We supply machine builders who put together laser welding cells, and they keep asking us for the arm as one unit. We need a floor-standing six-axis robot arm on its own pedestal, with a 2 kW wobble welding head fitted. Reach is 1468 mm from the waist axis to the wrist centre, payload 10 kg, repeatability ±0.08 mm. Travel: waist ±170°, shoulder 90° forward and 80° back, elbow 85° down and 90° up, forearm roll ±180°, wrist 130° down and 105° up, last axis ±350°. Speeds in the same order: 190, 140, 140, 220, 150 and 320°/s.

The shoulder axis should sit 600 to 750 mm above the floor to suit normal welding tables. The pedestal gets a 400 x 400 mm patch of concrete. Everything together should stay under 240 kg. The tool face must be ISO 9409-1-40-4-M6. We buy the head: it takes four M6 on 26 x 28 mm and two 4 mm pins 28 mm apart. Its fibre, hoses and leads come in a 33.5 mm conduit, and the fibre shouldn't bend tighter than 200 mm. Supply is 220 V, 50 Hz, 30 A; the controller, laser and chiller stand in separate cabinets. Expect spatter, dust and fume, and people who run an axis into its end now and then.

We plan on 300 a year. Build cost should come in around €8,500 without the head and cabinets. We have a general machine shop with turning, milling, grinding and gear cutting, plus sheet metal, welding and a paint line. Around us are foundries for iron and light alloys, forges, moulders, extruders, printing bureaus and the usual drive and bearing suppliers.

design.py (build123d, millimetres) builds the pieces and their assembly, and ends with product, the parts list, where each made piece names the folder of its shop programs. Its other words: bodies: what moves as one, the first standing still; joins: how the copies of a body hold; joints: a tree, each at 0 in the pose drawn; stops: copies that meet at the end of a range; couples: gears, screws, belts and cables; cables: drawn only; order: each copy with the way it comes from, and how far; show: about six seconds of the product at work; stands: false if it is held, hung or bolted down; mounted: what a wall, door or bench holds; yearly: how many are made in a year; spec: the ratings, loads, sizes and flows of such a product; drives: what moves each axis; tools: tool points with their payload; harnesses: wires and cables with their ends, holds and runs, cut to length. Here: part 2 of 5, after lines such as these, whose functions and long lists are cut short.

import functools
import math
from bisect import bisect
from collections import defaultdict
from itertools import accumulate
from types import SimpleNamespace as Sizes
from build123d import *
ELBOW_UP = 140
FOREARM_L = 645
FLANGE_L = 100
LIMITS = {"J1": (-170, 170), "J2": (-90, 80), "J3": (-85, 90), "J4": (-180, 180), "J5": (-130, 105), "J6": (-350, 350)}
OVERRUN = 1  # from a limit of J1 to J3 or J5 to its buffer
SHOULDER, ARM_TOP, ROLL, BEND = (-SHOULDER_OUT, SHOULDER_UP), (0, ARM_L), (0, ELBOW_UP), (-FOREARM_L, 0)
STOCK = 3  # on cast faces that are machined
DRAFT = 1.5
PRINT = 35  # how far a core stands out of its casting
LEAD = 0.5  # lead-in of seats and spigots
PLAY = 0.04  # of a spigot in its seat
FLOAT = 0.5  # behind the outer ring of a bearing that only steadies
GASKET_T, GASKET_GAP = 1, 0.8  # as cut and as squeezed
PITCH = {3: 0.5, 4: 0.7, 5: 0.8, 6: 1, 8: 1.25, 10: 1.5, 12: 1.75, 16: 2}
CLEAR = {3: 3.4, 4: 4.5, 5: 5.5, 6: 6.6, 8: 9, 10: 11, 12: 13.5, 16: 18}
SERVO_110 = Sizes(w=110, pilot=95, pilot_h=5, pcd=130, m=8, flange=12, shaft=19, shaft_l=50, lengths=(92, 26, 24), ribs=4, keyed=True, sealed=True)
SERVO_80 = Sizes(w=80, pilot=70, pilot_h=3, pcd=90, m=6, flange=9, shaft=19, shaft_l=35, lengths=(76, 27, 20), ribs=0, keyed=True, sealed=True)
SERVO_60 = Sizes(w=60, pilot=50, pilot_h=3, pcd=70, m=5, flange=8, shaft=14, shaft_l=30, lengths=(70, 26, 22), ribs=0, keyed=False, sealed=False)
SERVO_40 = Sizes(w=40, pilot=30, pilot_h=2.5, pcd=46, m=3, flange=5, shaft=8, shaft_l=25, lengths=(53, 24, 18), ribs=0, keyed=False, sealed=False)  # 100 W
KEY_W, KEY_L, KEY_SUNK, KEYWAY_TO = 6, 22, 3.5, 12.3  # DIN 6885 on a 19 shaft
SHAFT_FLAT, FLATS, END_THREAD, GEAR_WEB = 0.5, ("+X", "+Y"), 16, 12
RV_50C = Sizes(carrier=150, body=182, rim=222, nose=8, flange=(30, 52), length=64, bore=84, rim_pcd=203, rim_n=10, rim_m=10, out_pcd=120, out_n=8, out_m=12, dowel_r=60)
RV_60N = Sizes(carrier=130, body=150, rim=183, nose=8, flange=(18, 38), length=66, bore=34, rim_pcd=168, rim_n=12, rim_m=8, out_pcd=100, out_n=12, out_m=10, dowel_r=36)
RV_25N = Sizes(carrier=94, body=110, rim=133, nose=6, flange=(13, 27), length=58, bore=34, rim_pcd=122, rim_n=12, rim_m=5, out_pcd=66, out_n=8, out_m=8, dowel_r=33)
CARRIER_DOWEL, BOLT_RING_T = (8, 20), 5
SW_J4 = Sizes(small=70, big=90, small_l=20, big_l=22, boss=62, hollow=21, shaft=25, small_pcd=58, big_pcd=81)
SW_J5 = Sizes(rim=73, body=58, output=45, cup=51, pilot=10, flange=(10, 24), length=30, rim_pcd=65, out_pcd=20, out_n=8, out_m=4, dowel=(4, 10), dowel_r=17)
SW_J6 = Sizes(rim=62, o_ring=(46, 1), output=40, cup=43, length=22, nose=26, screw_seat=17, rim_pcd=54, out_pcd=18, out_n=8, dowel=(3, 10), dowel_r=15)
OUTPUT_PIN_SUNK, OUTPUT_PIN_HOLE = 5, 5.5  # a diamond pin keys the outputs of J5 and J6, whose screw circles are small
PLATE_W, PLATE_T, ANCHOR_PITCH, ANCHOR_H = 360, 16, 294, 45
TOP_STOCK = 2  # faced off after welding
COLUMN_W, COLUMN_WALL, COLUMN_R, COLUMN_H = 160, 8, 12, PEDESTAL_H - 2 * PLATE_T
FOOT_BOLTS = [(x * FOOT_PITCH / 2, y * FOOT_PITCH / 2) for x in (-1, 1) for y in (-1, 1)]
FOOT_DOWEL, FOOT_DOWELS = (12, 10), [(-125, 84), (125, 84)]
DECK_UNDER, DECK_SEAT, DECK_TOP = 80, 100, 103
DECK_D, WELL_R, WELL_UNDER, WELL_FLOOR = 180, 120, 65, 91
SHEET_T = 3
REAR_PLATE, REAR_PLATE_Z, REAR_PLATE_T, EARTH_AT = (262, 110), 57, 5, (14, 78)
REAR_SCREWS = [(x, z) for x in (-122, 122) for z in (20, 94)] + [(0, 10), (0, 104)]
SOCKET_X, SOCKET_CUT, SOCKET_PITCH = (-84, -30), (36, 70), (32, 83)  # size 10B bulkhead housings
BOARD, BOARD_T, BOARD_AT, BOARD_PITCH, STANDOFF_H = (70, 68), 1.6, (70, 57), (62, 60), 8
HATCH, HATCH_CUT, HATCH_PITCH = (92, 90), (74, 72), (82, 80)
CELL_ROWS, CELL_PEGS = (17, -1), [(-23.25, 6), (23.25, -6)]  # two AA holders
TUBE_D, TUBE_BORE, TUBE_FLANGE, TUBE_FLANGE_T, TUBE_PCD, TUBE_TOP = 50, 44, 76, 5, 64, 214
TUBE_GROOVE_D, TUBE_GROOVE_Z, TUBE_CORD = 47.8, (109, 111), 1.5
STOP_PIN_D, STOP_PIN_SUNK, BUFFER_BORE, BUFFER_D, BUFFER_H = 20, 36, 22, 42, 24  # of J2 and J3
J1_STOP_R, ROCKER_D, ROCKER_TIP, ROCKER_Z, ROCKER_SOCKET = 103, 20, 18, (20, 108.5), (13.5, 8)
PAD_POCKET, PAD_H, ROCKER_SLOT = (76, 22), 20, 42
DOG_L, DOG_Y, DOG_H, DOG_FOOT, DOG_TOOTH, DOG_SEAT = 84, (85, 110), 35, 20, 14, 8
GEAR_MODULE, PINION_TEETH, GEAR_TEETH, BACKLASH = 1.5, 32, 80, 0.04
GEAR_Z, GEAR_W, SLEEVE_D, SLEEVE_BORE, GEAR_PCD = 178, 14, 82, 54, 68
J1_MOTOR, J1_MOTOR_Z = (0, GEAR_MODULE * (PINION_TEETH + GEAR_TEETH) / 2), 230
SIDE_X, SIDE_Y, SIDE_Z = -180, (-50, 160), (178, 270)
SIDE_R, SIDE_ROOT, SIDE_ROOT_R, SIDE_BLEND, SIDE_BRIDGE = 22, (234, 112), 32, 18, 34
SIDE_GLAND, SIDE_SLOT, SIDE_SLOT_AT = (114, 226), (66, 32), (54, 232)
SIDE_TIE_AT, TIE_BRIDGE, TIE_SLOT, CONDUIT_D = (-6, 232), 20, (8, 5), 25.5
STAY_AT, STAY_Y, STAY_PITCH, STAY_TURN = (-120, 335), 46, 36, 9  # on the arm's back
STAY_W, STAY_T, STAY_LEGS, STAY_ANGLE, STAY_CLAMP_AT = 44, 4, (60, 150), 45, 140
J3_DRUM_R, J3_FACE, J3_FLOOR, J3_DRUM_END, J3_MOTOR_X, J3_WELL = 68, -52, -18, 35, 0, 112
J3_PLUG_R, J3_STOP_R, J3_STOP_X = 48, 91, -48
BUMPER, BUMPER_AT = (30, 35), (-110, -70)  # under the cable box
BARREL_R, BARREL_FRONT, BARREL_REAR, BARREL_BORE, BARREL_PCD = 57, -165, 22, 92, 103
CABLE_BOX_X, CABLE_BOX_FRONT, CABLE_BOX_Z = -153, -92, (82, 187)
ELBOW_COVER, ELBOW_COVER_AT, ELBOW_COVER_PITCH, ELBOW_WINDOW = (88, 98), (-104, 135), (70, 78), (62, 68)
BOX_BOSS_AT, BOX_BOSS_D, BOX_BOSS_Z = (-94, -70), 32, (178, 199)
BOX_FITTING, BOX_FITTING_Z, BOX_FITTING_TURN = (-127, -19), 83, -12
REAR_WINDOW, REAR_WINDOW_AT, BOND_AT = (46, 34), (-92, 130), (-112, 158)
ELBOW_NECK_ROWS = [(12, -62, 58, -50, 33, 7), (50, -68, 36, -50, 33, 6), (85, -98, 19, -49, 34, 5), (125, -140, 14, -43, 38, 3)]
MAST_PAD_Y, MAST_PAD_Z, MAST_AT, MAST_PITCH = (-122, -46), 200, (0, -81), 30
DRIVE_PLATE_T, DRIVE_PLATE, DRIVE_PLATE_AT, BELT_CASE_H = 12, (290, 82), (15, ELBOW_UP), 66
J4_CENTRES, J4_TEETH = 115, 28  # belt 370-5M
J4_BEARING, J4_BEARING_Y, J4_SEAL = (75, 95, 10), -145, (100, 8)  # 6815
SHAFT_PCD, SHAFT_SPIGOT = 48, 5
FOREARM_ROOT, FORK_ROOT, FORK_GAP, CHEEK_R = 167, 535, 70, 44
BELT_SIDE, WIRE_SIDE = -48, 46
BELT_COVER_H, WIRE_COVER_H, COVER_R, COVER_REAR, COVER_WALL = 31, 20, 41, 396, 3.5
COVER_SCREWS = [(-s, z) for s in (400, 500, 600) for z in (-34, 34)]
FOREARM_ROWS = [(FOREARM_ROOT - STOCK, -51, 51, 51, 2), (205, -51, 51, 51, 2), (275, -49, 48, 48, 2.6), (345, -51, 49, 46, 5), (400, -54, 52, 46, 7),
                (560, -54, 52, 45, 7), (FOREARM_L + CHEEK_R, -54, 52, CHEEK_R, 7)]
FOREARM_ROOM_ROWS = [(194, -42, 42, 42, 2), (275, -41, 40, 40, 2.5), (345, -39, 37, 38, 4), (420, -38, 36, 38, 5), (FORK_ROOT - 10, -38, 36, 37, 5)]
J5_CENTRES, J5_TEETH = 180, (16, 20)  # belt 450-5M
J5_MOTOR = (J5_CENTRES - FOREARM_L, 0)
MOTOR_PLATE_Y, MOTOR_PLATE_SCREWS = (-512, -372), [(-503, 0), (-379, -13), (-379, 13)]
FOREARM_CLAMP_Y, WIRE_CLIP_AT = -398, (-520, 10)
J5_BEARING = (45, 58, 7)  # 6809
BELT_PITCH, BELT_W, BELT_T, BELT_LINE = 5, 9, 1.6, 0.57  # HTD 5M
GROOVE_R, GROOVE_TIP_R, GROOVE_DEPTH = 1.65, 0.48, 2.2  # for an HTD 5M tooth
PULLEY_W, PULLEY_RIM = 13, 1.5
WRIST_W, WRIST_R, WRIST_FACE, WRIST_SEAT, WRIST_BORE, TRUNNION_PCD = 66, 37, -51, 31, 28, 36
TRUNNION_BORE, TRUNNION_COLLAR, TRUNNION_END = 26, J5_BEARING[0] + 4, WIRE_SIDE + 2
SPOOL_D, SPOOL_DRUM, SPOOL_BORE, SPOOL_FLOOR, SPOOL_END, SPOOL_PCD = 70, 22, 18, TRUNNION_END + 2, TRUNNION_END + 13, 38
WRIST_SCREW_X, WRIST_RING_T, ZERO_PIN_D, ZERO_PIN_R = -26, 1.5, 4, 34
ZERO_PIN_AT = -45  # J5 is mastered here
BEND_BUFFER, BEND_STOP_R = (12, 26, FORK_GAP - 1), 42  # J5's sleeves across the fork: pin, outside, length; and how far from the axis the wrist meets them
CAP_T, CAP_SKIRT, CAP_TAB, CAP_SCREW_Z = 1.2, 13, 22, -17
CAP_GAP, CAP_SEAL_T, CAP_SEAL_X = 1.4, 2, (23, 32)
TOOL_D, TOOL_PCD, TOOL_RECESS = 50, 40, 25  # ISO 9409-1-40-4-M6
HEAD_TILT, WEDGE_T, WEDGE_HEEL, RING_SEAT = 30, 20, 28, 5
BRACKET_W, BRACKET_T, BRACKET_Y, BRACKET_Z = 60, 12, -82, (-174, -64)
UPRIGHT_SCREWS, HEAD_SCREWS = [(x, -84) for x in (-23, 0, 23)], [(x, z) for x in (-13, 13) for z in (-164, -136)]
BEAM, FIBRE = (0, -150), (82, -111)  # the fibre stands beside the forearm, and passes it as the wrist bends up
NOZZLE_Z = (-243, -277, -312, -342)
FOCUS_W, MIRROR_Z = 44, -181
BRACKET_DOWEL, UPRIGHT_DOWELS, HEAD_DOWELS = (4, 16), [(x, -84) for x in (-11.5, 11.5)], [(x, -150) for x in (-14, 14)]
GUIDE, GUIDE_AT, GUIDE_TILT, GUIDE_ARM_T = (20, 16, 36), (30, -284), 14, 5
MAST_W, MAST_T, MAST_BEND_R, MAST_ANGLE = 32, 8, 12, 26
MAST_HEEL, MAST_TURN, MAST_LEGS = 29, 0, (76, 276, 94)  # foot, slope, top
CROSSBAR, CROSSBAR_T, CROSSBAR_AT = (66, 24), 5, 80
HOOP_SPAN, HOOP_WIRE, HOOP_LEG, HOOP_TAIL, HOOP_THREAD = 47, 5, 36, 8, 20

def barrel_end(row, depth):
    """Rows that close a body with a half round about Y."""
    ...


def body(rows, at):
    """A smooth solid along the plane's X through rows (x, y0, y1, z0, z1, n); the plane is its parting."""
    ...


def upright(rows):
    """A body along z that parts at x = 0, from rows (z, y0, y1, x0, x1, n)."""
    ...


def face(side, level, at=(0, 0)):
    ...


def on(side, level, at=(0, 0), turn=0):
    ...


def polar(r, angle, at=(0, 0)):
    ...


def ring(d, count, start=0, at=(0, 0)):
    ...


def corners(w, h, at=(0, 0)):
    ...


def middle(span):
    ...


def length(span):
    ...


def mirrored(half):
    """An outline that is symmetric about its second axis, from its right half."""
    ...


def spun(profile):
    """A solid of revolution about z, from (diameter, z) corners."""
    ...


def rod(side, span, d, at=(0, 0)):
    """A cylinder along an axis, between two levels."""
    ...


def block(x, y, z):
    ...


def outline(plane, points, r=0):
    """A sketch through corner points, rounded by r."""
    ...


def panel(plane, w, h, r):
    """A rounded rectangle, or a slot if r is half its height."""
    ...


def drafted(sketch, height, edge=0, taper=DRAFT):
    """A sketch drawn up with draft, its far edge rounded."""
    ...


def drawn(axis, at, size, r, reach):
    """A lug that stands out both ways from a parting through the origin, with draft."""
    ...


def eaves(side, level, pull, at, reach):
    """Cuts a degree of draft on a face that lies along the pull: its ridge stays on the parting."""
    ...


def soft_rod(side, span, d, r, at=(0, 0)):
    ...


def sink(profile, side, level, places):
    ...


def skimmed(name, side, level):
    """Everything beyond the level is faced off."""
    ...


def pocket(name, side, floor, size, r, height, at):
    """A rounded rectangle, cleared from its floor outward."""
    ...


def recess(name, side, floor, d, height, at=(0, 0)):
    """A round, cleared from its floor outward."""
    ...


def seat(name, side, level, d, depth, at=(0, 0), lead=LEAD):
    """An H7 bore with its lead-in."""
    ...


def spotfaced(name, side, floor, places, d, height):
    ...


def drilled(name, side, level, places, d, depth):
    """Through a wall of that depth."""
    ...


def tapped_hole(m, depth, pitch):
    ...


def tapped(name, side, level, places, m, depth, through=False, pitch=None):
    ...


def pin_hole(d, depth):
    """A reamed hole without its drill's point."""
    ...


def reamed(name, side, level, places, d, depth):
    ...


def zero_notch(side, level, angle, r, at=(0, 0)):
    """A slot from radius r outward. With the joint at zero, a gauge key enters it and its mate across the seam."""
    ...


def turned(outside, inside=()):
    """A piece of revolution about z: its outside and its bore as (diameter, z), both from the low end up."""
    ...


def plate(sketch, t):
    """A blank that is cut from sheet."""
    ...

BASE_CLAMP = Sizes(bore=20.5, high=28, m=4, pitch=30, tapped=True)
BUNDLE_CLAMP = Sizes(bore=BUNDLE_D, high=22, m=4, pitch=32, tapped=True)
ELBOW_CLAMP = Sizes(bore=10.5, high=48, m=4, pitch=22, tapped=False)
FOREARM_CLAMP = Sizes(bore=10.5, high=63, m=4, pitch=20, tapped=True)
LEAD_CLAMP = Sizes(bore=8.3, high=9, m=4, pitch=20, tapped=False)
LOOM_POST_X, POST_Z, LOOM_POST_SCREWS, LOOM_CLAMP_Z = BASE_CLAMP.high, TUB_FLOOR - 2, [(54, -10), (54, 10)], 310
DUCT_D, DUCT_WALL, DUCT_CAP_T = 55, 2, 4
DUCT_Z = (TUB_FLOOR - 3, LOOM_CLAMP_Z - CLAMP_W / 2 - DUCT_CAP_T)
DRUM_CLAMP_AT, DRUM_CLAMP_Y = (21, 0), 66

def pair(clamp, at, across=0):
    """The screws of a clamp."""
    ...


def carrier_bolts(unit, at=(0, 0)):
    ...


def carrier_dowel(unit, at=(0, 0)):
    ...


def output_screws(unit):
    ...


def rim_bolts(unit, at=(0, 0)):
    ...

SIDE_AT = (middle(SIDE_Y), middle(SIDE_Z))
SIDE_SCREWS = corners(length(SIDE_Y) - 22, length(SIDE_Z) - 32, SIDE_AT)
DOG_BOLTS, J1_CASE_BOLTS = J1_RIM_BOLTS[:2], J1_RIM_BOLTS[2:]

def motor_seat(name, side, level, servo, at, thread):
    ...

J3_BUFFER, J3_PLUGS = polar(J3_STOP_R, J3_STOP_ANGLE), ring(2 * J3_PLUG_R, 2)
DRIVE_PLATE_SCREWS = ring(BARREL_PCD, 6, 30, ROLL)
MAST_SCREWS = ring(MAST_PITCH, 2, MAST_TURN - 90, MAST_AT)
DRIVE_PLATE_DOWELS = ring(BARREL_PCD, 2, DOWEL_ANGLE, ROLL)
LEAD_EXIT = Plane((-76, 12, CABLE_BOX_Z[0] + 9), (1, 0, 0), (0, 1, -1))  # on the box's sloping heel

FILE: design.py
@functools.cache
def elbow_skin():
    low, high = CABLE_BOX_Z
    front, rear = CABLE_BOX_FRONT - 2 * STOCK, BARREL_REAR + 2 * STOCK
    plan = [(front, low - 4), (2, low - 4), (rear, low + 22), (rear, high - 28), (-74, high + 3), (front, high + 3)]
    d = 2 * J3_DRUM_R
    with BuildPart() as skin:
        add(soft_rod("Y", (BARREL_FRONT - STOCK - 1, BARREL_REAR + STOCK + 1), 2 * BARREL_R, 4, ROLL))
        eaves("-Y", BARREL_FRONT - STOCK, "+X", ROLL, BARREL_R + 2)
        eaves("+Y", BARREL_REAR + STOCK, "+X", ROLL, BARREL_R + 2)
        add(drafted(outline(face("-X", 0), [(y, -z) for y, z in plan], 12), -CABLE_BOX_X, 6))
        with BuildSketch(face("+Z", BOX_BOSS_Z[0], BOX_BOSS_AT), mode=Mode.PRIVATE) as boss:
            Circle(BOX_BOSS_D / 2)
        add(drafted(boss.sketch, length(BOX_BOSS_Z), 9))
        with Locations(on("+X", 0)):
            add(spun([(0, J3_FACE - STOCK), (d - 1, J3_FACE - STOCK), (d + 2, 0), (d, J3_DRUM_END - 3), (d - 6, J3_DRUM_END), (0, J3_DRUM_END)]))
        add(upright(ELBOW_NECK_ROWS))
        add(drawn("X", (middle(MAST_PAD_Y), MAST_PAD_Z + STOCK - 14), (length(MAST_PAD_Y), 28), 5, (21, 21)))
        add(drawn("X", (J3_BUFFER[0] - 20, J3_BUFFER[1]), (90, 50), 24, (J3_STOP_X - STOCK, 2)))
    return skin.part


@functools.cache
def elbow_rooms():
    """The barrel, the cable box and the drum"""
    low, high = CABLE_BOX_Z
    with BuildPart() as barrel:
        add(rod("Y", (BARREL_FRONT - PRINT, BARREL_REAR + PRINT), BARREL_BORE - 2 * STOCK, ROLL))
        add(soft_rod("Y", (J4_BEARING_Y + 6, BARREL_REAR - 20), 2 * BARREL_R - 16, 5, ROLL))
    with BuildPart() as box:
        front, rear = CABLE_BOX_FRONT + 10, BARREL_REAR - 8
        plan = [(front, low + 10), (-2, low + 10), (rear, low + 26), (rear, high - 36), (-70, high - 10), (front, high - 10)]
        extrude(outline(face("+X", CABLE_BOX_X + 8), plan, 6), -CABLE_BOX_X - 8 - BARREL_R - 2)
        fillet(box.edges().filter_by(Axis.X, reverse=True), 4)
        extrude(panel(face("-Y", front + 10, ELBOW_COVER_AT), *ELBOW_WINDOW, 12), 20 + PRINT)
        extrude(panel(face("+Y", rear - 20, REAR_WINDOW_AT), *REAR_WINDOW, 10), 28 + PRINT)
    with BuildPart() as drum:
        add(soft_rod("X", (J3_FACE - PRINT, J3_FLOOR - STOCK), RV_25N.body - 2 * STOCK, 4))
        add(soft_rod("X", (J3_MOTOR_X + STOCK, J3_DRUM_END + PRINT), J3_WELL - 2 * STOCK, 4))
        add(rod("X", (J3_FACE, J3_DRUM_END), 34))
    return barrel.part, box.part, drum.part


def make_elbow_housing():
    with BuildPart() as elbow:
        add(elbow_skin())
        add(elbow_rooms(), mode=Mode.SUBTRACT)
        pocket("drive plate face", "+Y", BARREL_REAR, (236, 128), 10, 2 * STOCK + 1, (-48, ELBOW_UP + 2))
        recess("roll reducer way", "+Y", BARREL_REAR - 22, BARREL_BORE, 22, ROLL)
        tapped("drive plate", "+Y", BARREL_REAR, DRIVE_PLATE_SCREWS, 5, 12)
        reamed("drive plate dowels", "+Y", BARREL_REAR, DRIVE_PLATE_DOWELS, 5, 9)
        skimmed("barrel nose", "-Y", BARREL_FRONT)
        seat("roll seal", "-Y", BARREL_FRONT, *J4_SEAL, ROLL)
        seat("roll bearing", "-Y", BARREL_FRONT + J4_SEAL[1], J4_BEARING[1], J4_BEARING_Y + FLOAT - BARREL_FRONT - J4_SEAL[1], ROLL)
        zero_notch("-Y", BARREL_FRONT, 0, BARREL_R - 10, ROLL)
        recess("roll shaft way", "-Y", J4_BEARING_Y + 8, BARREL_BORE - 1, 9, ROLL)
        pocket("cover face", "-Y", CABLE_BOX_FRONT, (108, 136), 10, 8, (-BARREL_R - 55, ELBOW_COVER_AT[1]))
        tapped("cover", "-Y", CABLE_BOX_FRONT, corners(*ELBOW_COVER_PITCH, ELBOW_COVER_AT), 4, 12, through=True)
        recess("elbow face", "-X", J3_FACE, 2 * J3_DRUM_R + 4, STOCK + 1)
        seat("elbow reducer", "-X", J3_FACE, RV_25N.body, J3_FLOOR - J3_FACE)
        tapped("elbow reducer", "-X", J3_FACE, rim_bolts(RV_25N), RV_25N.rim_m, 13)
        recess("buffer", "-X", J3_STOP_X, BUFFER_D + 2, STOCK + 1, J3_BUFFER)
        seat("stop pin", "-X", J3_STOP_X, STOP_PIN_D, STOP_PIN_SUNK + 0.5, J3_BUFFER)
        zero_notch("-X", J3_FACE, -90, J3_DRUM_R - 7)
        recess("servo well", "+X", J3_MOTOR_X, J3_WELL, J3_DRUM_END + 1 - J3_MOTOR_X)
        motor_seat("elbow servo", "+X", J3_MOTOR_X, SERVO_80, (0, 0), 13)
        recess("input gear way", "+X", J3_FLOOR - 1, 40, 16)
        tapped("grease plugs", "+X", J3_MOTOR_X, J3_PLUGS, 8, J3_MOTOR_X - J3_FLOOR, through=True, pitch=1)
        skimmed("mast pad", "+Z", MAST_PAD_Z)
        tapped("mast", "+Z", MAST_PAD_Z, MAST_SCREWS, 8, 11, through=True)
        spotfaced("conduit fitting", "-Z", BOX_FITTING_Z, [BOX_FITTING], 40, 4)
        recess("conduit fitting", "-Z", BOX_FITTING_Z + 12, 32, 13, BOX_FITTING)
        spotfaced("bumper", "-Z", CABLE_BOX_Z[0], [BUMPER_AT], BUMPER[0] + 2, 4)
        tapped("bumper", "-Z", CABLE_BOX_Z[0], [BUMPER_AT], 8, 10, through=True)
        pocket("lead clamp", "+Y", DRUM_CLAMP_Y, (34, 22), 6, 4, DRUM_CLAMP_AT)
        tapped("lead clamp", "+Y", DRUM_CLAMP_Y, pair(LEAD_CLAMP, DRUM_CLAMP_AT), 4, 7)
        with Locations(LEAD_EXIT):
            Cylinder(8, 32, mode=Mode.SUBTRACT)
    return elbow.part


# ================================================================ forearm
SHAFT_SCREWS = ring(SHAFT_PCD, 8, 22.5)


def bend_buffer(end):
    """Where a sleeve lies across the fork, to meet the wrist's barrel at an end of J5's travel."""
    way = 1 - 2 * end
    angle = 180 - LIMITS["J5"][end] + way * OVERRUN
    return polar(WRIST_W / 2 - 0.4 + BEND_BUFFER[1] / 2, angle + 90 * way, polar(BEND_STOP_R, angle, BEND))


BEND_BUFFERS = [bend_buffer(0), bend_buffer(1)]


def forearm_body(rows):
    return body(rows, Plane((0, 0, 0), (0, -1, 0), (0, 0, 1)))


def forearm_sections(rows):
    return [(s, x0, x1, -half, half, n) for s, x0, x1, half, n in rows]


@functools.cache
def forearm_skin():
    *rows, last = forearm_sections(FOREARM_ROWS)
    with BuildPart() as skin:
        add(forearm_body(rows + barrel_end(last, -CHEEK_R)[::-1]))
        eaves("+Y", STOCK - 0.3 - FOREARM_ROOT, "+Z", (0, 0), 55)
    return skin.part


@functools.cache
def forearm_rooms():
    """The hollow with its two side windows, and the gap of the fork."""
    with BuildPart() as hollow:
        add(forearm_body(forearm_sections(FOREARM_ROOM_ROWS)))
        add(rod("Y", (PRINT - FOREARM_ROOT, -220), 30))
        extrude(panel(face("-X", -20, (-441, 0)), 106, 48, 6), 30 + PRINT)
        extrude(panel(face("+X", 20, (-445, 0)), 84, 42, 12), 30 + PRINT)
    with BuildPart() as gap:
        far = FOREARM_L + CHEEK_R + PRINT
        extrude(panel(face("+Z", 0, (0, -(FORK_ROOT + far) / 2)), FORK_GAP, far - FORK_ROOT, 10), CHEEK_R + 15, both=True)
    return hollow.part, gap.part


def make_forearm():
    shoulder = -WRIST_SEAT - SW_J5.flange[0]
    with BuildPart() as forearm:
        add(forearm_skin())
        add(forearm_rooms(), mode=Mode.SUBTRACT)
        skimmed("belt side", "-X", BELT_SIDE)
        seat("bend reducer", "-X", BELT_SIDE, SW_J5.rim, shoulder - BELT_SIDE, BEND)
        recess("reducer way", "-X", 1 - FORK_GAP / 2, SW_J5.body + 1, 8, BEND)
        seat("trunnion bearing, in line", "-X", FORK_GAP / 2, J5_BEARING[1], WIRE_SIDE - FORK_GAP / 2 + 0.5, BEND, lead=0)
        tapped("bend reducer", "-X", shoulder, ring(SW_J5.rim_pcd, 8, 22.5, BEND), 3, 6, through=True)
        tapped("belt cover", "-X", BELT_SIDE, COVER_SCREWS, 4, 9.5)
        tapped("motor plate", "-X", BELT_SIDE, MOTOR_PLATE_SCREWS, 4, 10, through=True)
        reamed("buffer pins", "-X", BELT_SIDE, BEND_BUFFERS, BEND_BUFFER[0], -BELT_SIDE - FORK_GAP / 2 + 1)
        skimmed("wire side", "+X", WIRE_SIDE)
        recess("trunnion bearing's mouth", "+X", WIRE_SIDE - LEAD, J5_BEARING[1] + 2 * LEAD, 1, BEND)
        reamed("zero pin", "+X", WIRE_SIDE, [polar(ZERO_PIN_R, 180 - ZERO_PIN_AT, BEND)], ZERO_PIN_D, WIRE_SIDE - FORK_GAP / 2 + 1)
        reamed("buffer pins", "+X", WIRE_SIDE, BEND_BUFFERS, BEND_BUFFER[0], WIRE_SIDE - FORK_GAP / 2 + 1)
        tapped("wire cover", "+X", WIRE_SIDE, COVER_SCREWS[:4], 4, 9.5)
        tapped("wire cover, in the cheek", "+X", WIRE_SIDE, COVER_SCREWS[4:], 4, WIRE_SIDE - FORK_GAP / 2, through=True)
        tapped("wire clip", "+X", WIRE_SIDE, [WIRE_CLIP_AT], 4, 10, through=True)
        skimmed("root", "+Y", -FOREARM_ROOT)
        seat("roll shaft", "+Y", -FOREARM_ROOT, J4_BEARING[0], SHAFT_SPIGOT)
        tapped("roll shaft", "+Y", -FOREARM_ROOT - SHAFT_SPIGOT, SHAFT_SCREWS, 6, 14)
        zero_notch("+Y", -FOREARM_ROOT, 0, BARREL_R - 12)
    return forearm.part


# ================================================================ wrist housing
J6_SCREWS = [polar(SW_J6.rim_pcd / 2, quarter + lean) for quarter in (0, 90, 180, 270) for lean in (-15, 15)]
J6_DOWELS = ring(SW_J6.rim_pcd, 2, 90)


@functools.cache
def wrist_skin():
    half, crown = WRIST_W / 2 + 2, WRIST_R - CAP_GAP
    with BuildPart() as skin:
        with BuildSketch(Plane.YZ) as side:
            with BuildLine():
                Polyline(*mirrored([(22, -41), (WRIST_R, -26), (WRIST_R, -3), (crown, 0)][::-1]))
                ThreePointArc((crown, 0), (0, crown), (-crown, 0))
            make_face()
            fillet(side.vertices().filter_by_position(Axis.Y, -45, -10), 8)
        extrude(amount=half + 1, both=True)
        extrude(outline(Plane.XY, mirrored([(half - 1, -45), (half, 0), (half - 1, 45)])), 50, both=True, mode=Mode.INTERSECT)
        add(spun([(0, WRIST_FACE - STOCK), (WRIST_W - 1, WRIST_FACE - STOCK), (WRIST_W - 0.4, -12), (0, -12)]))
        eaves("-Z", WRIST_FACE - 2.5, "+Y", (0, 0), half)
    return skin.part


@functools.cache
def wrist_room():
    """The twist servo's well"""
    with BuildPart() as room:
        extrude(panel(face("+Z", WRIST_FACE - 25), SERVO_40.w + 3, SERVO_40.w + 3, 4), WRIST_R - WRIST_FACE + 45)
    return room.part

def make_wrist_housing():
    with BuildPart() as wrist:
        add(wrist_skin())
        add(wrist_room(), mode=Mode.SUBTRACT)
        for side, sign in (("-X", -1), ("+X", 1)):
            skimmed("side", side, sign * WRIST_W / 2)
        recess("output face", "-X", -WRIST_SEAT, SW_J5.output + 1, WRIST_W / 2 - WRIST_SEAT + 1)
        seat("trunnion", "+X", WRIST_W / 2, J5_BEARING[0], WRIST_W / 2 - WRIST_SEAT)
        drilled("output screws", "-X", -WRIST_SEAT, output_screws(SW_J5), CLEAR[4], 10)
        reamed("output dowel", "-X", -WRIST_SEAT, [carrier_dowel(SW_J5)], SW_J5.dowel[0], OUTPUT_PIN_SUNK)
        recess("wire way and screw seat", "+X", WRIST_SCREW_X, WRIST_BORE, WRIST_SEAT + 1 - WRIST_SCREW_X)
        reamed("output pilot, in line", "+X", WRIST_SCREW_X, [(0, 0)], SW_J5.pilot, WRIST_SCREW_X + WRIST_SEAT + 1)
        reamed("zero pin", "+X", WRIST_W / 2, [(0, -ZERO_PIN_R)], ZERO_PIN_D, 5)
        tapped("trunnion", "+X", WRIST_SEAT, ring(TRUNNION_PCD, 4, 45), 3, 9.5, through=True)
        skimmed("ring face", "-Z", WRIST_FACE)
        tapped("twist reducer", "-Z", WRIST_FACE, J6_SCREWS, 3, 11)
        reamed("ring dowels", "-Z", WRIST_FACE, J6_DOWELS, 3, 6)
        for side, sign in (("-Y", -1), ("+Y", 1)):
            tapped("cap", side, sign * WRIST_R, [(0, CAP_SCREW_Z)], 3, 7)
    return wrist.part


# ================================================================ cast covers, open side on z = 0
SIDE_COVER_AT = (-(COVER_REAR + FOREARM_L) / 2, 0)
SIDE_COVER = dict(size=(FOREARM_L - COVER_REAR + 2 * COVER_R, 2 * COVER_R), r=COVER_R, taper=3, screws=[(y - SIDE_COVER_AT[0], z) for y, z in COVER_SCREWS])
BELT_COVER, WIRE_COVER = Sizes(high=BELT_COVER_H, sunk=5, **SIDE_COVER), Sizes(high=WIRE_COVER_H, sunk=4, **SIDE_COVER)
BELT_CASE = Sizes(high=BELT_CASE_H, size=DRIVE_PLATE, r=18, taper=DRAFT, sunk=4, screws=corners(176, 70))
BOSS_W, RIM_STOCK = 13, 3.5
COVER_SINK_D = 8  # DIN 974 for M4


def cover_skin(cover):
    return drafted(panel(Plane.XY.offset(-RIM_STOCK), *cover.size, cover.r), cover.high + RIM_STOCK, 7, cover.taper)


def cover_room(cover):
    (w, h), deep = cover.size, cover.high + RIM_STOCK + 10
    spread = BOSS_W + 2 * cover.high * math.tan(math.radians(DRAFT))
    with BuildPart() as room:
        add(drafted(panel(Plane.XY.offset(cover.high - deep), w - 2 * COVER_WALL, h - 2 * COVER_WALL, cover.r - COVER_WALL), deep - COVER_WALL, 3.5, cover.taper))
        for u, v in cover.screws:
            extrude(panel(face("-Z", cover.high, (u, v + math.copysign(5, v))), spread, spread + 10, spread / 2), deep + 1, taper=DRAFT, mode=Mode.SUBTRACT)
    return room.part


def cast_cover(cover):
    with BuildPart() as piece:
        add(cover_skin(cover))
        add(cover_room(cover), mode=Mode.SUBTRACT)
        skimmed("rim", "-Z", 0)
        if cover is BELT_COVER:
            recess("reducer's rim", "-Z", 7, SW_J5.rim + 2.5, 8, (BEND[0] - SIDE_COVER_AT[0], 0))
        spotfaced("screws", "+Z", cover.high - cover.sunk, cover.screws, COVER_SINK_D, cover.sunk + 1)
        drilled("screws", "+Z", cover.high - cover.sunk, cover.screws, CLEAR[4] + (cover.high > 40), cover.high - cover.sunk)
    return piece.part


def make_belt_cover():
    return cast_cover(BELT_COVER)


def make_wire_cover():
    return cast_cover(WIRE_COVER)


def make_belt_case():
    return cast_cover(BELT_CASE)


# ================================================================ plates
def pierce(places, d):
    with Locations(*places):
        Circle(d / 2, mode=Mode.SUBTRACT)


def slot(places, long, wide):
    with Locations(*places):
        SlotOverall(long, wide, mode=Mode.SUBTRACT)


def pedestal_blank(t):
    with BuildSketch() as flat:
        RectangleRounded(PLATE_W, PLATE_W, 6)
        pierce(corners(ANCHOR_PITCH, ANCHOR_PITCH) + [(0, 0)], 15)
    plate(flat.sketch, t)


def make_pedestal_plate():
    with BuildPart() as piece:
        pedestal_blank(PLATE_T)
        tapped("levelling screws", "+Z", PLATE_T, FOOT_BOLTS, 16, PLATE_T, through=True)
    return piece.part


def make_pedestal_top():
    """Faced, drilled and reamed on the welded pedestal."""
    with BuildPart() as piece:
        pedestal_blank(PLATE_T + TOP_STOCK)
        skimmed("robot's seat", "+Z", PLATE_T)
        tapped("foot bolts", "+Z", PLATE_T, FOOT_BOLTS, 16, PLATE_T, through=True)
        sink(pin_hole(*FOOT_DOWEL), "+Z", PLATE_T, FOOT_DOWELS)
    return piece.part


def bolt_ring(unit, wide, t):
    """It spreads the load of a reducer's output bolts over the aluminium."""
    with BuildPart() as piece:
        with BuildSketch() as flat:
            Circle((unit.out_pcd + wide) / 2)
            pierce([(0, 0)], unit.out_pcd - wide)
            pierce(carrier_bolts(unit), CLEAR[unit.out_m])
        plate(flat.sketch, t)
    return piece.part


def make_shoulder_bolt_ring():
    return bolt_ring(RV_60N, 25, BOLT_RING_T)


def make_elbow_bolt_ring():
    return bolt_ring(RV_25N, 19, BOLT_RING_T)


def make_wrist_bolt_ring():
    return bolt_ring(SW_J5, 7.5, WRIST_RING_T)


def gasket(size, r, window, window_r, screws, m):
    """Sheet rubber, with a tab round each screw."""
    with BuildPart() as piece:
        with BuildSketch() as flat:
            add(panel(Plane.XY, *size, r))
            add(panel(Plane.XY, *window, window_r), mode=Mode.SUBTRACT)
            with Locations(*screws):
                Circle(m + 1)
            pierce(screws, CLEAR[m])
        plate(flat.sketch, GASKET_T)
    return piece.part


def cover_gasket(cover):
    (w, h), rim = cover.size, COVER_WALL + 0.5
    return gasket((w - 1, h - 1), cover.r - 0.5, (w - 2 * rim, h - 2 * rim), cover.r - rim, cover.screws, 4)


def make_side_gasket():
    return cover_gasket(WIRE_COVER)


def make_belt_case_gasket():
    return cover_gasket(BELT_CASE)


def make_elbow_gasket():
    return gasket([side - 4 for side in ELBOW_COVER], 8, ELBOW_WINDOW, 12, corners(*ELBOW_COVER_PITCH), 4)


def make_connector_gasket():
    return gasket(REAR_PLATE, 8, (REAR_PLATE[0] - 36, REAR_PLATE[1] - 16), 4, [(x, z - REAR_PLATE_Z) for x, z in REAR_SCREWS], 5)


def make_hatch_gasket():
    return gasket([side + 1 for side in HATCH], 5, HATCH_CUT, 3, corners(*HATCH_PITCH), 4)


def make_column():
    with BuildPart() as column:
        with BuildSketch():
            RectangleRounded(COLUMN_W, COLUMN_W, COLUMN_R)
            RectangleRounded(COLUMN_W - 2 * COLUMN_WALL, COLUMN_W - 2 * COLUMN_WALL, COLUMN_R - COLUMN_WALL, mode=Mode.SUBTRACT)
        extrude(amount=COLUMN_H)
    return column.part


SOCKETS = [(x, REAR_PLATE_Z) for x in SOCKET_X]
SOCKET_SCREWS = [p for at in SOCKETS for p in corners(*SOCKET_PITCH, at)]
BOARD_SCREWS, HATCH_SCREWS = corners(*BOARD_PITCH, BOARD_AT), corners(*HATCH_PITCH, BOARD_AT)


def make_connector_plate():
    with BuildPart() as piece:
        with BuildSketch() as flat:
            with Locations((0, REAR_PLATE_Z)):
                RectangleRounded(*REAR_PLATE, 8)
            with Locations(*SOCKETS):
                RectangleRounded(*SOCKET_CUT, 3, mode=Mode.SUBTRACT)
            with Locations(BOARD_AT):
                RectangleRounded(*HATCH_CUT, 3, mode=Mode.SUBTRACT)
            pierce(REAR_SCREWS, CLEAR[5])
        plate(flat.sketch, REAR_PLATE_T)
        tapped("sockets", "+Z", REAR_PLATE_T, SOCKET_SCREWS, 4, REAR_PLATE_T, through=True)
        tapped("hatch", "+Z", REAR_PLATE_T, HATCH_SCREWS, 4, REAR_PLATE_T, through=True)
        tapped("earth", "+Z", REAR_PLATE_T, [EARTH_AT], 5, REAR_PLATE_T, through=True)
    return piece.part


def make_battery_hatch():
    """It comes out with the board on its lead, so the cells are changed while the encoders stay fed."""
    with BuildPart() as piece:
        with BuildSketch() as flat:
            with Locations(BOARD_AT):
                RectangleRounded(*HATCH, 5)
        plate(flat.sketch, REAR_PLATE_T)
        drilled("screws", "+Z", REAR_PLATE_T, HATCH_SCREWS, CLEAR[4], REAR_PLATE_T)
        tapped("spacers", "+Z", REAR_PLATE_T, BOARD_SCREWS, 3, REAR_PLATE_T, through=True)
    return piece.part


def make_battery_board():
    with BuildPart() as board:
        with BuildSketch():
            Rectangle(*BOARD)
            pierce(corners(*BOARD_PITCH), 3.2)
            pierce([(x, row + y) for row in CELL_ROWS for x, y in CELL_PEGS], 2.6)
        extrude(amount=BOARD_T)
    return board.part


def make_side_plate():
    with BuildPart() as piece:
        with BuildSketch() as flat:
            with Locations(SIDE_AT):
                RectangleRounded(length(SIDE_Y) - 4, length(SIDE_Z) - 4, SIDE_R - 3)
            pierce(SIDE_SCREWS, CLEAR[5])
            with Locations(*ring(TIE_BRIDGE + TIE_SLOT[1], 2, 90, SIDE_TIE_AT)):
                RectangleRounded(*TIE_SLOT, 1, mode=Mode.SUBTRACT)
            pierce([SIDE_GLAND], 32.5)
            slot([SIDE_SLOT_AT], *SIDE_SLOT)
        plate(flat.sketch, SHEET_T)
    return piece.part


def make_elbow_cover():
    with BuildPart() as piece:
        with BuildSketch() as flat:
            Rectangle(*ELBOW_COVER)
            chamfer(flat.vertices(), 7)
            fillet(flat.vertices(), 5)
            pierce(corners(*ELBOW_COVER_PITCH), CLEAR[4])
        plate(flat.sketch, SHEET_T)
    return piece.part


J4_MOTOR = (J4_CENTRES, ELBOW_UP)
BELT_CASE_SCREWS = [(DRIVE_PLATE_AT[0] + u, DRIVE_PLATE_AT[1] + v) for u, v in BELT_CASE.screws]
ELBOW_CLAMP_AT = (-46, ELBOW_UP)
DRIVE_BACK = BARREL_REAR + DRIVE_PLATE_T
J4_SEAT = BARREL_REAR + 3
PLATE_SINK = 5.5
TENSION = 3  # travel of a motor in its slots


def make_drive_plate():
    """Its top lies on the elbow housing."""
    t = DRIVE_PLATE_T
    with BuildPart() as piece:
        with BuildSketch() as flat:
            with Locations(DRIVE_PLATE_AT):
                RectangleRounded(*DRIVE_PLATE, BELT_CASE.r)
            with Locations(ROLL):
                Circle(BARREL_R + 1)
            with Locations(REAR_WINDOW_AT):
                RectangleRounded(*REAR_WINDOW, 10, mode=Mode.SUBTRACT)
            pierce([ROLL], 34)
            slot([J4_MOTOR], SERVO_60.pilot + 0.5 + TENSION, SERVO_60.pilot + 0.5)
        plate(flat.sketch, t)
        seat("roll reducer", "+Z", t, SW_J4.small, J4_SEAT - BARREL_REAR, ROLL)
        drilled("roll reducer", "+Z", DRIVE_BACK - J4_SEAT, ring(SW_J4.small_pcd, 8, 22.5, ROLL), CLEAR[4], DRIVE_BACK - J4_SEAT)
        reamed("dowels", "+Z", t, DRIVE_PLATE_DOWELS, 5, 8)
        for at in ring(SERVO_60.pcd, 4, 45, J4_MOTOR):
            pocket("servo slot", "+Z", -0.5, (CLEAR[5] + TENSION, CLEAR[5]), CLEAR[5] / 2, t + 1, at)
        spotfaced("plate screws", "-Z", PLATE_SINK, DRIVE_PLATE_SCREWS, 9.5, 6)
        drilled("plate screws", "-Z", PLATE_SINK, DRIVE_PLATE_SCREWS, CLEAR[5], t - PLATE_SINK)
        tapped("belt case and clamp", "-Z", 0, BELT_CASE_SCREWS + pair(ELBOW_CLAMP, ELBOW_CLAMP_AT, 90), 4, t, through=True)
        tapped("earth bond", "-Z", 0, [BOND_AT], 5, 8)
    return piece.part


def make_motor_plate():
    with BuildPart() as piece:
        with BuildSketch() as flat:
            with Locations((middle(MOTOR_PLATE_Y), 0)):
                RectangleRounded(length(MOTOR_PLATE_Y), 51, 12)
            pierce([J5_MOTOR], SERVO_40.pilot + 0.3)
            pierce(pair(FOREARM_CLAMP, (FOREARM_CLAMP_Y, 0), 90), CLEAR[4])
            slot(MOTOR_PLATE_SCREWS, CLEAR[4] + TENSION, CLEAR[4])
        plate(flat.sketch, SHEET_T)
        tapped("servo", "+Z", SHEET_T, ring(SERVO_40.pcd, 4, 45, J5_MOTOR), 3, SHEET_T, through=True)
    return piece.part


CROSSBAR_SCREWS, HOOP_ENDS = ring(13, 2, 90), ring(HOOP_SPAN, 2, 90)


def make_crossbar():
    with BuildPart() as piece:
        with BuildSketch() as flat:
            RectangleRounded(CROSSBAR[1], CROSSBAR[0], 3)
            pierce(CROSSBAR_SCREWS + HOOP_ENDS, CLEAR[5])
        plate(flat.sketch, CROSSBAR_T)
    return piece.part


TOOL_SCREWS, TOOL_DOWEL = ring(TOOL_PCD, 4, 45), polar(TOOL_PCD / 2, 90)
WEDGE_Z, WEDGE_SEAT, WEDGE_THREAD, WEDGE_DOWEL = -FLANGE_L - WEDGE_T, -FLANGE_L - 12, 16, 7
HEAD_FRAME = Rot(HEAD_TILT, 0, 0)


def make_bracket_foot():
    """Flat bar with a mitred end, which sets the beam at an angle to the last axis."""
    with BuildPart() as piece:
        add(block((-BRACKET_W / 2, BRACKET_W / 2), (-BRACKET_W, WEDGE_HEEL), (WEDGE_Z, -FLANGE_L)))
        split(bisect_by=Plane(HEAD_FRAME * on("+Y", BRACKET_Y)))
        seat("centring ring", "+Z", -FLANGE_L, TOOL_RECESS, RING_SEAT)
        reamed("dowel", "+Z", -FLANGE_L, [TOOL_DOWEL], 6, 7)
        spotfaced("flange screws", "-Z", WEDGE_SEAT, TOOL_SCREWS, 11, WEDGE_SEAT - WEDGE_Z + 1)
        drilled("flange screws", "-Z", WEDGE_SEAT, TOOL_SCREWS, CLEAR[6], -FLANGE_L - WEDGE_SEAT)
        with Locations(*(HEAD_FRAME * on("-Y", BRACKET_Y, at) for at in UPRIGHT_SCREWS)):
            add(spun(tapped_hole(5, WEDGE_THREAD, PITCH[5])), mode=Mode.SUBTRACT)
        with Locations(*(HEAD_FRAME * on("-Y", BRACKET_Y, at) for at in UPRIGHT_DOWELS)):
            add(spun(pin_hole(BRACKET_DOWEL[0], WEDGE_DOWEL)), mode=Mode.SUBTRACT)
    return piece.part


def make_bracket_upright():
    with BuildPart() as piece:
        with BuildSketch() as flat:
            with Locations((0, middle(BRACKET_Z))):
                RectangleRounded(BRACKET_W, length(BRACKET_Z), 4)
        plate(flat.sketch, BRACKET_T)
        spotfaced("foot screws", "+Z", BRACKET_T / 2, UPRIGHT_SCREWS, 10, BRACKET_T / 2 + 1)
        drilled("foot screws", "+Z", BRACKET_T / 2, UPRIGHT_SCREWS, CLEAR[5], BRACKET_T / 2)
        drilled("head screws", "+Z", BRACKET_T, HEAD_SCREWS, CLEAR[6], BRACKET_T)
        reamed("dowels", "+Z", BRACKET_T, UPRIGHT_DOWELS + HEAD_DOWELS, BRACKET_DOWEL[0], BRACKET_T + 0.5)
    return piece.part


GUIDE_ARM_Y = BEAM[1] + FOCUS_W / 2
GUIDE_ARM_SCREWS = [(12, NOZZLE_Z[0] + 6), (12, NOZZLE_Z[0] + 27)]
GUIDE_SCREW_PITCH = 12
GUIDE_SCREWS = ring(GUIDE_SCREW_PITCH, 2, -GUIDE_TILT, GUIDE_AT)


def make_guide_arm():
    (x, low), (_, high), (u, v) = *GUIDE_ARM_SCREWS, GUIDE_AT
    with BuildPart() as piece:
        with BuildSketch() as flat:
            add(outline(Plane.XY, [(x - 7, high + 5), (x - 7, low - 7), (u - 9, low - 12), (u - 4, v + 16), (u - 12, v + 10), (u - 12, v - 8),
                                   (u + 12, v - 8), (u + 12, v + 8), (u + 6, v + 16), (u + 1, low - 2), (x + 7, high + 5)], 2))
        plate(flat.sketch, GUIDE_ARM_T)
        drilled("screws", "+Z", GUIDE_ARM_T, GUIDE_ARM_SCREWS + GUIDE_SCREWS, CLEAR[3], GUIDE_ARM_T)
    return piece.part


THUMB_AT, THUMB_L, GUIDE_BORE, GUIDE_MITRE, INLET_THREAD = (0, 6), 10, 3, 30, 5
GUIDE_FRAME = Pos(GUIDE_AT[0], GUIDE_ARM_Y - GUIDE[1] / 2, GUIDE_AT[1]) * Rot(0, GUIDE_TILT, 0)
INLET_L, JET_L = (GUIDE[2] / 2 - THUMB_AT[1]) * math.cos(math.radians(GUIDE_MITRE)), GUIDE[2] / 2 + THUMB_AT[1]
GUIDE_INLET, GUIDE_JET = Pos(0, 0, THUMB_AT[1]) * Rot(0, GUIDE_MITRE, 0) * Pos(0, 0, INLET_L), on("-Z", -GUIDE[2] / 2)


def make_guide_block():
    """Beside the nozzle: it aims the feed line's gas at the hot seam behind the focus, and the thumb screw throttles that.
    The coat on the screw's thread, 2 to 7 from its tip, keeps the setting by friction and seals the thread."""
    w, t, h = GUIDE
    with BuildPart() as piece:
        add(block((-w / 2, w / 2), (-t / 2, t / 2), (-h / 2, h)))
        split(bisect_by=Plane(GUIDE_INLET), keep=Keep.BOTTOM)
        with Locations(GUIDE_INLET):
            add(spun(tapped_hole(5, INLET_THREAD, PITCH[5])), mode=Mode.SUBTRACT)
        for mouth, deep in ((GUIDE_INLET, INLET_L), (GUIDE_JET, JET_L)):
            add(mouth * rod("Z", (-deep, 0), GUIDE_BORE), mode=Mode.SUBTRACT)
        tapped("thumb screw", "-Y", -t / 2, [THUMB_AT], 4, THUMB_L)
        tapped("arm", "+Y", t / 2, ring(GUIDE_SCREW_PITCH, 2), 3, 8)
    return piece.part


# ================================================================ bent strips
# legs: length, width and the bend that follows; holes: leg, place along it, place across, diameter
MAST = Sizes(t=MAST_T, r=MAST_BEND_R, legs=list(zip(MAST_LEGS, [MAST_W] * 3, (MAST_ANGLE, -MAST_ANGLE, 0))),
             holes=[(0, MAST_HEEL + u, 0, CLEAR[8]) for u, _ in ring(MAST_PITCH, 2)] + [(2, CROSSBAR_AT, v, 6) for _, v in CROSSBAR_SCREWS])
POST_W, POST_T, POST_FOOT = 44, 4, 28
POST_END, POST_RISE = LOOM_POST_X + 2 * POST_T + POST_FOOT, LOOM_CLAMP_Z - POST_Z - 2 * POST_T
LOOM_POST = Sizes(t=POST_T, r=POST_T, legs=[(POST_FOOT, POST_W, 90), (POST_RISE + 9, POST_W, 0)],
                  holes=[(0, POST_END - x, y, CLEAR[5]) for x, y in LOOM_POST_SCREWS] + [(1, POST_RISE, v, CLEAR[5]) for v, _ in pair(BASE_CLAMP, (0, 0))])
BUNDLE_STAY = Sizes(t=STAY_T, r=STAY_T, legs=[(STAY_LEGS[0], STAY_W, STAY_ANGLE), (STAY_LEGS[1], STAY_W, 0)],
                    holes=[(0, STAY_LEGS[0] / 2 + u, 0, CLEAR[5]) for u, _ in ring(STAY_PITCH, 2)] + [(1, STAY_CLAMP_AT, v, CLEAR[5]) for v, _ in pair(BUNDLE_CLAMP, (0, 0))])
WRIST_CAP = Sizes(t=CAP_T, r=WRIST_R, legs=[(CAP_TAB - CAP_SKIRT, 16, 0), (CAP_SKIRT, WRIST_W - 1, 180), (CAP_SKIRT, WRIST_W - 1, 0), (CAP_TAB - CAP_SKIRT, 16, 0)],
                  holes=[(0, CAP_TAB + CAP_SCREW_Z, 0, CLEAR[3]), (3, -CAP_SCREW_Z - CAP_SKIRT, 0, CLEAR[3])])


def leg_places(strip):
    """Where the underside of each leg begins, and how high above its end the bend's axis lies."""
    place, places = Location(), []
    for long, _, angle in strip.legs:
        pivot = strip.r + strip.t if angle > 0 else -strip.r
        places.append((place, pivot))
        place = place * Pos(long, 0, pivot) * Rot(0, -angle, 0) * Pos(0, 0, -pivot)
    return places


def bent(strip):
    places = leg_places(strip)
    with BuildPart() as piece:
        for (long, wide, angle), (place, pivot) in zip(strip.legs, places):
            with Locations(place):
                Box(long, wide, strip.t, align=(Align.MIN, Align.CENTER, Align.MIN))
            if angle:
                end = Face.make_rect(wide, strip.t, face("+X", long, (0, strip.t / 2)))
                revolve(place * end, Axis((long, 0, pivot), (0, -math.copysign(1, angle), 0)).located(place), abs(angle))
        for leg, along, across, d in strip.holes:
            with Locations(places[leg][0] * Pos(along, across, strip.t / 2)):
                Cylinder(d / 2, strip.t + 1, mode=Mode.SUBTRACT)
    return piece.part


def make_mast():
    return bent(MAST)


def make_loom_post():
    return bent(LOOM_POST)


def make_bundle_stay():
    """It leads the process bundle off the arm's back, into its loop round the elbow. Its clamp stands far enough out for the fibre to reach it on R 200 or more."""
    return bent(BUNDLE_STAY)


def make_wrist_cap():
    return bent(WRIST_CAP)


def make_hoop():
    """A U-bolt with M5 ends."""
    half = HOOP_SPAN / 2
    with BuildPart() as hoop:
        with BuildLine(Plane.YZ):
            Line((-half, 0), (-half, HOOP_LEG))
            ThreePointArc((-half, HOOP_LEG), (0, HOOP_LEG + half), (half, HOOP_LEG))
            Line((half, HOOP_LEG), (half, 0))
        with BuildSketch():
            with Locations((0, -half)):
                Circle(HOOP_WIRE / 2)
        sweep()
    return hoop.part


# ================================================================ turned pieces
def barrel(d, z0, z1, edge=LEAD):
    """A round with both edges broken; a negative edge makes it a bore."""
    return [(d - 2 * edge, z0), (d, z0 + abs(edge)), (d, z1 - abs(edge)), (d - 2 * edge, z1)]


def make_cable_tube():
    low, d = DECK_UNDER - TUBE_FLANGE_T, TUBE_D - PLAY
    with BuildPart() as tube:
        turned([(TUBE_FLANGE - 1, low), (TUBE_FLANGE, low + LEAD), (TUBE_FLANGE, DECK_UNDER), (d, DECK_UNDER), (d, TUBE_TOP - 2), (d - 1.5, TUBE_TOP)],
               barrel(TUBE_BORE, low, TUBE_TOP, -1.2))
        add(collar(TUBE_GROOVE_D, TUBE_D, *TUBE_GROOVE_Z), mode=Mode.SUBTRACT)
        drilled("flange", "-Z", low, ring(TUBE_PCD, 4), CLEAR[5], TUBE_FLANGE_T)
    return tube.part


def make_loom_duct():
    """An insulating tube that turns with the turret. It shuts in the loom's twisting length and the mouth of the cable tube."""
    with BuildPart() as duct:
        with BuildSketch():
            Circle(DUCT_D / 2)
            Circle(DUCT_D / 2 - DUCT_WALL, mode=Mode.SUBTRACT)
        extrude(amount=length(DUCT_Z))
    return duct.part


def make_stop_pin():
    """It carries a buffer of J2 or J3. Its head stays 8 under the buffer's face."""
    d, head = STOP_PIN_D - PLAY, BUFFER_BORE + 3
    with BuildPart() as pin:
        turned([(d - 1, -STOP_PIN_SUNK), (d, LEAD - STOP_PIN_SUNK), (d, 0), (BUFFER_BORE, 0), (BUFFER_BORE, BUFFER_H), (head, BUFFER_H), (head, BUFFER_H + 1), (head - 2, BUFFER_H + 2)])
    return pin.part


def make_bend_stop_pin():
    """It carries a buffer of J5 across the fork; its z is the forearm's x. Its ends stay 1 inside the cheeks, under the covers."""
    with BuildPart() as pin:
        turned(barrel(BEND_BUFFER[0] - PLAY, BELT_SIDE + 1, WIRE_SIDE - 1))
    return pin.part


def make_stop_rocker():
    """J1's stop, both ways. It stands in a socket, its bead under two pads, and the dog tips it into one of them."""
    top, neck = length(ROCKER_Z), WELL_FLOOR - ROCKER_Z[0]
    bead = neck - PAD_H - 0.2
    with BuildPart() as rocker:
        turned([(8, 0), (12, 3), (12, ROCKER_SOCKET[1] + 1), (ROCKER_D + 1, bead - 2), (ROCKER_D + 1, bead), (ROCKER_D, bead), (ROCKER_D, neck),
                (ROCKER_TIP, neck + 3), (ROCKER_TIP, top - 1), (ROCKER_TIP - 2, top)])
    return rocker.part


DOG_RELIEF = RV_50C.body + 1


def make_stop_dog():
    """It hangs under the J1 reducer's flange, at z = 0, on two of its bolts."""
    with BuildPart() as dog:
        add(block((-DOG_L / 2, DOG_L / 2), DOG_Y, (-DOG_H, 0)))
        add(rod("Z", (-DOG_H, 0), DOG_RELIEF), mode=Mode.SUBTRACT)
        for sign in (-1, 1):
            pocket("beside the tooth", "-Z", -DOG_FOOT, (48, 46), 10, DOG_H - DOG_FOOT + 1, (sign * (DOG_TOOTH / 2 + 24), middle(DOG_Y)))
        spotfaced("bolts", "-Z", -DOG_SEAT, DOG_BOLTS, 17, DOG_FOOT - DOG_SEAT + 1)
        drilled("bolts", "-Z", -DOG_SEAT, DOG_BOLTS, 10.5, DOG_SEAT)
    return dog.part


def tooth_gaps(teeth, z0, z1):
    """Cuts involute teeth of 20 degrees, the first tooth on +x."""
    pitch = GEAR_MODULE * teeth / 2
    base, root, tip = pitch * math.cos(math.radians(20)), pitch - 1.25 * GEAR_MODULE, pitch + GEAR_MODULE + 0.2
    involute = lambda r: math.tan(a := math.acos(min(base / r, 1))) - a
    half = lambda r: math.degrees((math.pi * GEAR_MODULE / 2 + BACKLASH) / 2 / pitch + involute(r) - involute(pitch))
    flank = [polar(r, half(r)) for r in (root + (tip - root) * k / 4 for k in range(5))]
    other = [(x, -y) for x, y in flank]
    with BuildSketch() as gap:
        with BuildLine():
            Spline(*flank)
            Spline(*other)
            Line(flank[0], other[0])
            Line(flank[-1], other[-1])
        make_face()
    with BuildSketch(Plane.XY.offset(z0)) as gaps:
        with PolarLocations(0, teeth, 180 / teeth):
            add(gap.sketch)
    extrude(gaps.sketch, z1 - z0, dir=(0, 0, 1), mode=Mode.SUBTRACT)


def keyway(z0, z1):
    add(block((0, KEYWAY_TO), (-KEY_W / 2, KEY_W / 2), (z0, z1)), mode=Mode.SUBTRACT)


def collar_end(servo):
    """The shoulder on a servo's shaft."""
    return servo.pilot_h + 2


PINION_Z = (J1_MOTOR_Z - GEAR_Z - GEAR_W - 1, J1_MOTOR_Z - GEAR_Z + 1)  # from the servo's flange


def make_pinion():
    start, (z0, z1), tip = collar_end(SERVO_110), PINION_Z, GEAR_MODULE * (PINION_TEETH + 2)
    with BuildPart() as pinion:
        turned([(33, start), (34, start + LEAD), (34, z0), *barrel(tip, z0, z1)], barrel(SERVO_110.shaft, start, z1, -LEAD))
        keyway(start, z1)
        tooth_gaps(PINION_TEETH, z0, z1)
    return pinion.part


GEAR_SEAT, GEAR_SCREW_SEAT = 3, 8.5


def make_centre_gear():
    with BuildPart() as gear:
        turned(barrel(GEAR_MODULE * (GEAR_TEETH + 2), 0, GEAR_W),
               [(SLEEVE_D + 1, 0), (SLEEVE_D, LEAD), (SLEEVE_D, GEAR_SEAT), (SLEEVE_BORE, GEAR_SEAT), (SLEEVE_BORE, GEAR_W - LEAD), (SLEEVE_BORE + 1, GEAR_W)])
        spotfaced("screws", "+Z", GEAR_SCREW_SEAT, ring(GEAR_PCD, 6), 9.5, GEAR_W - GEAR_SCREW_SEAT + 1)
        drilled("screws", "+Z", GEAR_SCREW_SEAT, ring(GEAR_PCD, 6), CLEAR[5], GEAR_SCREW_SEAT - GEAR_SEAT)
        tooth_gaps(GEAR_TEETH, 0, GEAR_W)
    return gear.part


J4_MIDDLE = J4_SEAT - SW_J4.small_l
J4_OUTPUT = J4_MIDDLE - SW_J4.big_l
J4_SPLINE_SCREWS, J4_OUTPUT_SCREWS = ring(SW_J4.small_pcd, 8, 22.5), ring(SW_J4.big_pcd, 8, 22.5)

SHAFT_NOSE, SHAFT_WEB = -FOREARM_ROOT - SHAFT_SPIGOT, 13


def make_roll_shaft():
    """Its z is the forearm's y."""
    d, nose, end = J4_BEARING[0], SHAFT_NOSE, J4_OUTPUT
    with BuildPart() as shaft:
        turned([(d - 1.5, nose), (d - PLAY, nose + 1.5), (d - PLAY, nose + 6), (d + 0.02, nose + 7), (d + 0.02, J4_BEARING_Y), (d + 5, J4_BEARING_Y), (d + 5, end - 10),
                *barrel(SW_J4.big - 1, end - 10, end)],
               [(32, nose), (30, nose + 1), (30, nose + SHAFT_WEB), (SW_J4.boss, nose + SHAFT_WEB), (SW_J4.boss, end - LEAD), (SW_J4.boss + 1, end)])
        drilled("forearm screws", "-Z", nose, SHAFT_SCREWS, CLEAR[6], SHAFT_WEB)
        tapped("reducer screws", "+Z", end, J4_OUTPUT_SCREWS, 4, 9.5)
    return shaft.part


SLEEVE_FLANGE, SLEEVE_END, SLEEVE_PCD = J4_OUTPUT - 6, 58, 34


def make_loom_sleeve():
    """It keeps the loom off the roll reducer's fast hollow shaft."""
    with BuildPart() as sleeve:
        turned([*barrel(44, SLEEVE_FLANGE, SLEEVE_FLANGE + 3), (19.5, SLEEVE_FLANGE + 3), (19.5, SLEEVE_END - 0.3), (18.9, SLEEVE_END)], barrel(16, SLEEVE_FLANGE, SLEEVE_END, -0.8))
        drilled("flange", "-Z", SLEEVE_FLANGE, ring(SLEEVE_PCD, 4), CLEAR[3], 3)
    return sleeve.part


def pulley_d(teeth):
    return round(teeth * BELT_PITCH / math.pi - 2 * BELT_LINE, 2)


def groove_centres(teeth):
    """Of a groove on +x: the centre of its round bottom, and of the tip radius that this runs into."""
    r = pulley_d(teeth) / 2
    bottom, tip = r - GROOVE_DEPTH + GROOVE_R, r - GROOVE_TIP_R
    angle = math.acos((bottom ** 2 + tip ** 2 - (GROOVE_R + GROOVE_TIP_R) ** 2) / (2 * bottom * tip))
    return Vector(bottom, 0), Vector(*polar(tip, math.degrees(angle)))


def pulley(teeth, bore):
    """One rim; its mate has the rim on the other side. Two set screws, a quarter turn apart, bear on the shaft's flats."""
    d, (bottom, tip) = pulley_d(teeth), groove_centres(teeth)
    flank, crest = bottom + (tip - bottom).normalized() * GROOVE_R, tip.normalized() * d / 2
    with BuildSketch() as groove:
        with BuildLine():
            TangentArc(bottom - (GROOVE_R, 0), flank, tangent=(0, 1))
            RadiusArc(flank, crest, -GROOVE_TIP_R)
            Polyline(crest, (d, crest.Y), (d, 0))
            mirror(about=Plane.XZ)
        make_face()
    with BuildPart() as wheel:
        turned([(d + 4.4, 0), (d + 5, 0.3), (d + 5, PULLEY_RIM), (d - 0.02, PULLEY_RIM), (d - 0.02, PULLEY_W - 0.3), (d - 0.6, PULLEY_W)], barrel(bore, 0, PULLEY_W, -LEAD))
        with BuildSketch(Plane.XY.offset(PULLEY_RIM)):
            with PolarLocations(0, teeth):
                add(groove.sketch)
        extrude(amount=PULLEY_W, dir=(0, 0, 1), mode=Mode.SUBTRACT)
        add([rod(side, (0, d), set_screw_m(bore), (0, PULLEY_W / 2)) for side in FLATS], mode=Mode.SUBTRACT)
    return wheel.part


def set_screw_m(shaft):
    return 4 if shaft > 10 else 3


def make_roll_motor_pulley():
    return pulley(J4_TEETH, SERVO_60.shaft)


def make_roll_pulley():
    return pulley(J4_TEETH, SW_J4.shaft)


def make_bend_motor_pulley():
    return pulley(J5_TEETH[0], SERVO_40.shaft)


def make_bend_pulley():
    return pulley(J5_TEETH[1], SERVO_40.shaft)


TRUNNION_SEAT, SPOOL_SCREWS = WIRE_SIDE - 3, ring(SPOOL_PCD, 2, 90)


def make_trunnion():
    d, end = J5_BEARING[0], TRUNNION_END
    with BuildPart() as trunnion:
        turned([(d - 1, WRIST_SEAT), (d - 0.02, WRIST_SEAT + LEAD), (d - 0.02, WRIST_SEAT + 6), (d + 0.01, WRIST_SEAT + 7), (d + 0.01, WIRE_SIDE),
                (TRUNNION_COLLAR, WIRE_SIDE), (TRUNNION_COLLAR, end - LEAD), (TRUNNION_COLLAR - 1, end)], barrel(TRUNNION_BORE, WRIST_SEAT, end, -1))
        spotfaced("screws", "+Z", TRUNNION_SEAT, ring(TRUNNION_PCD, 4, 45), 6, end + 1 - TRUNNION_SEAT)
        drilled("screws", "+Z", TRUNNION_SEAT, ring(TRUNNION_PCD, 4, 45), CLEAR[3], TRUNNION_SEAT - WRIST_SEAT)
        tapped("wire spool", "+Z", end, SPOOL_SCREWS, 3, 7)
    return trunnion.part
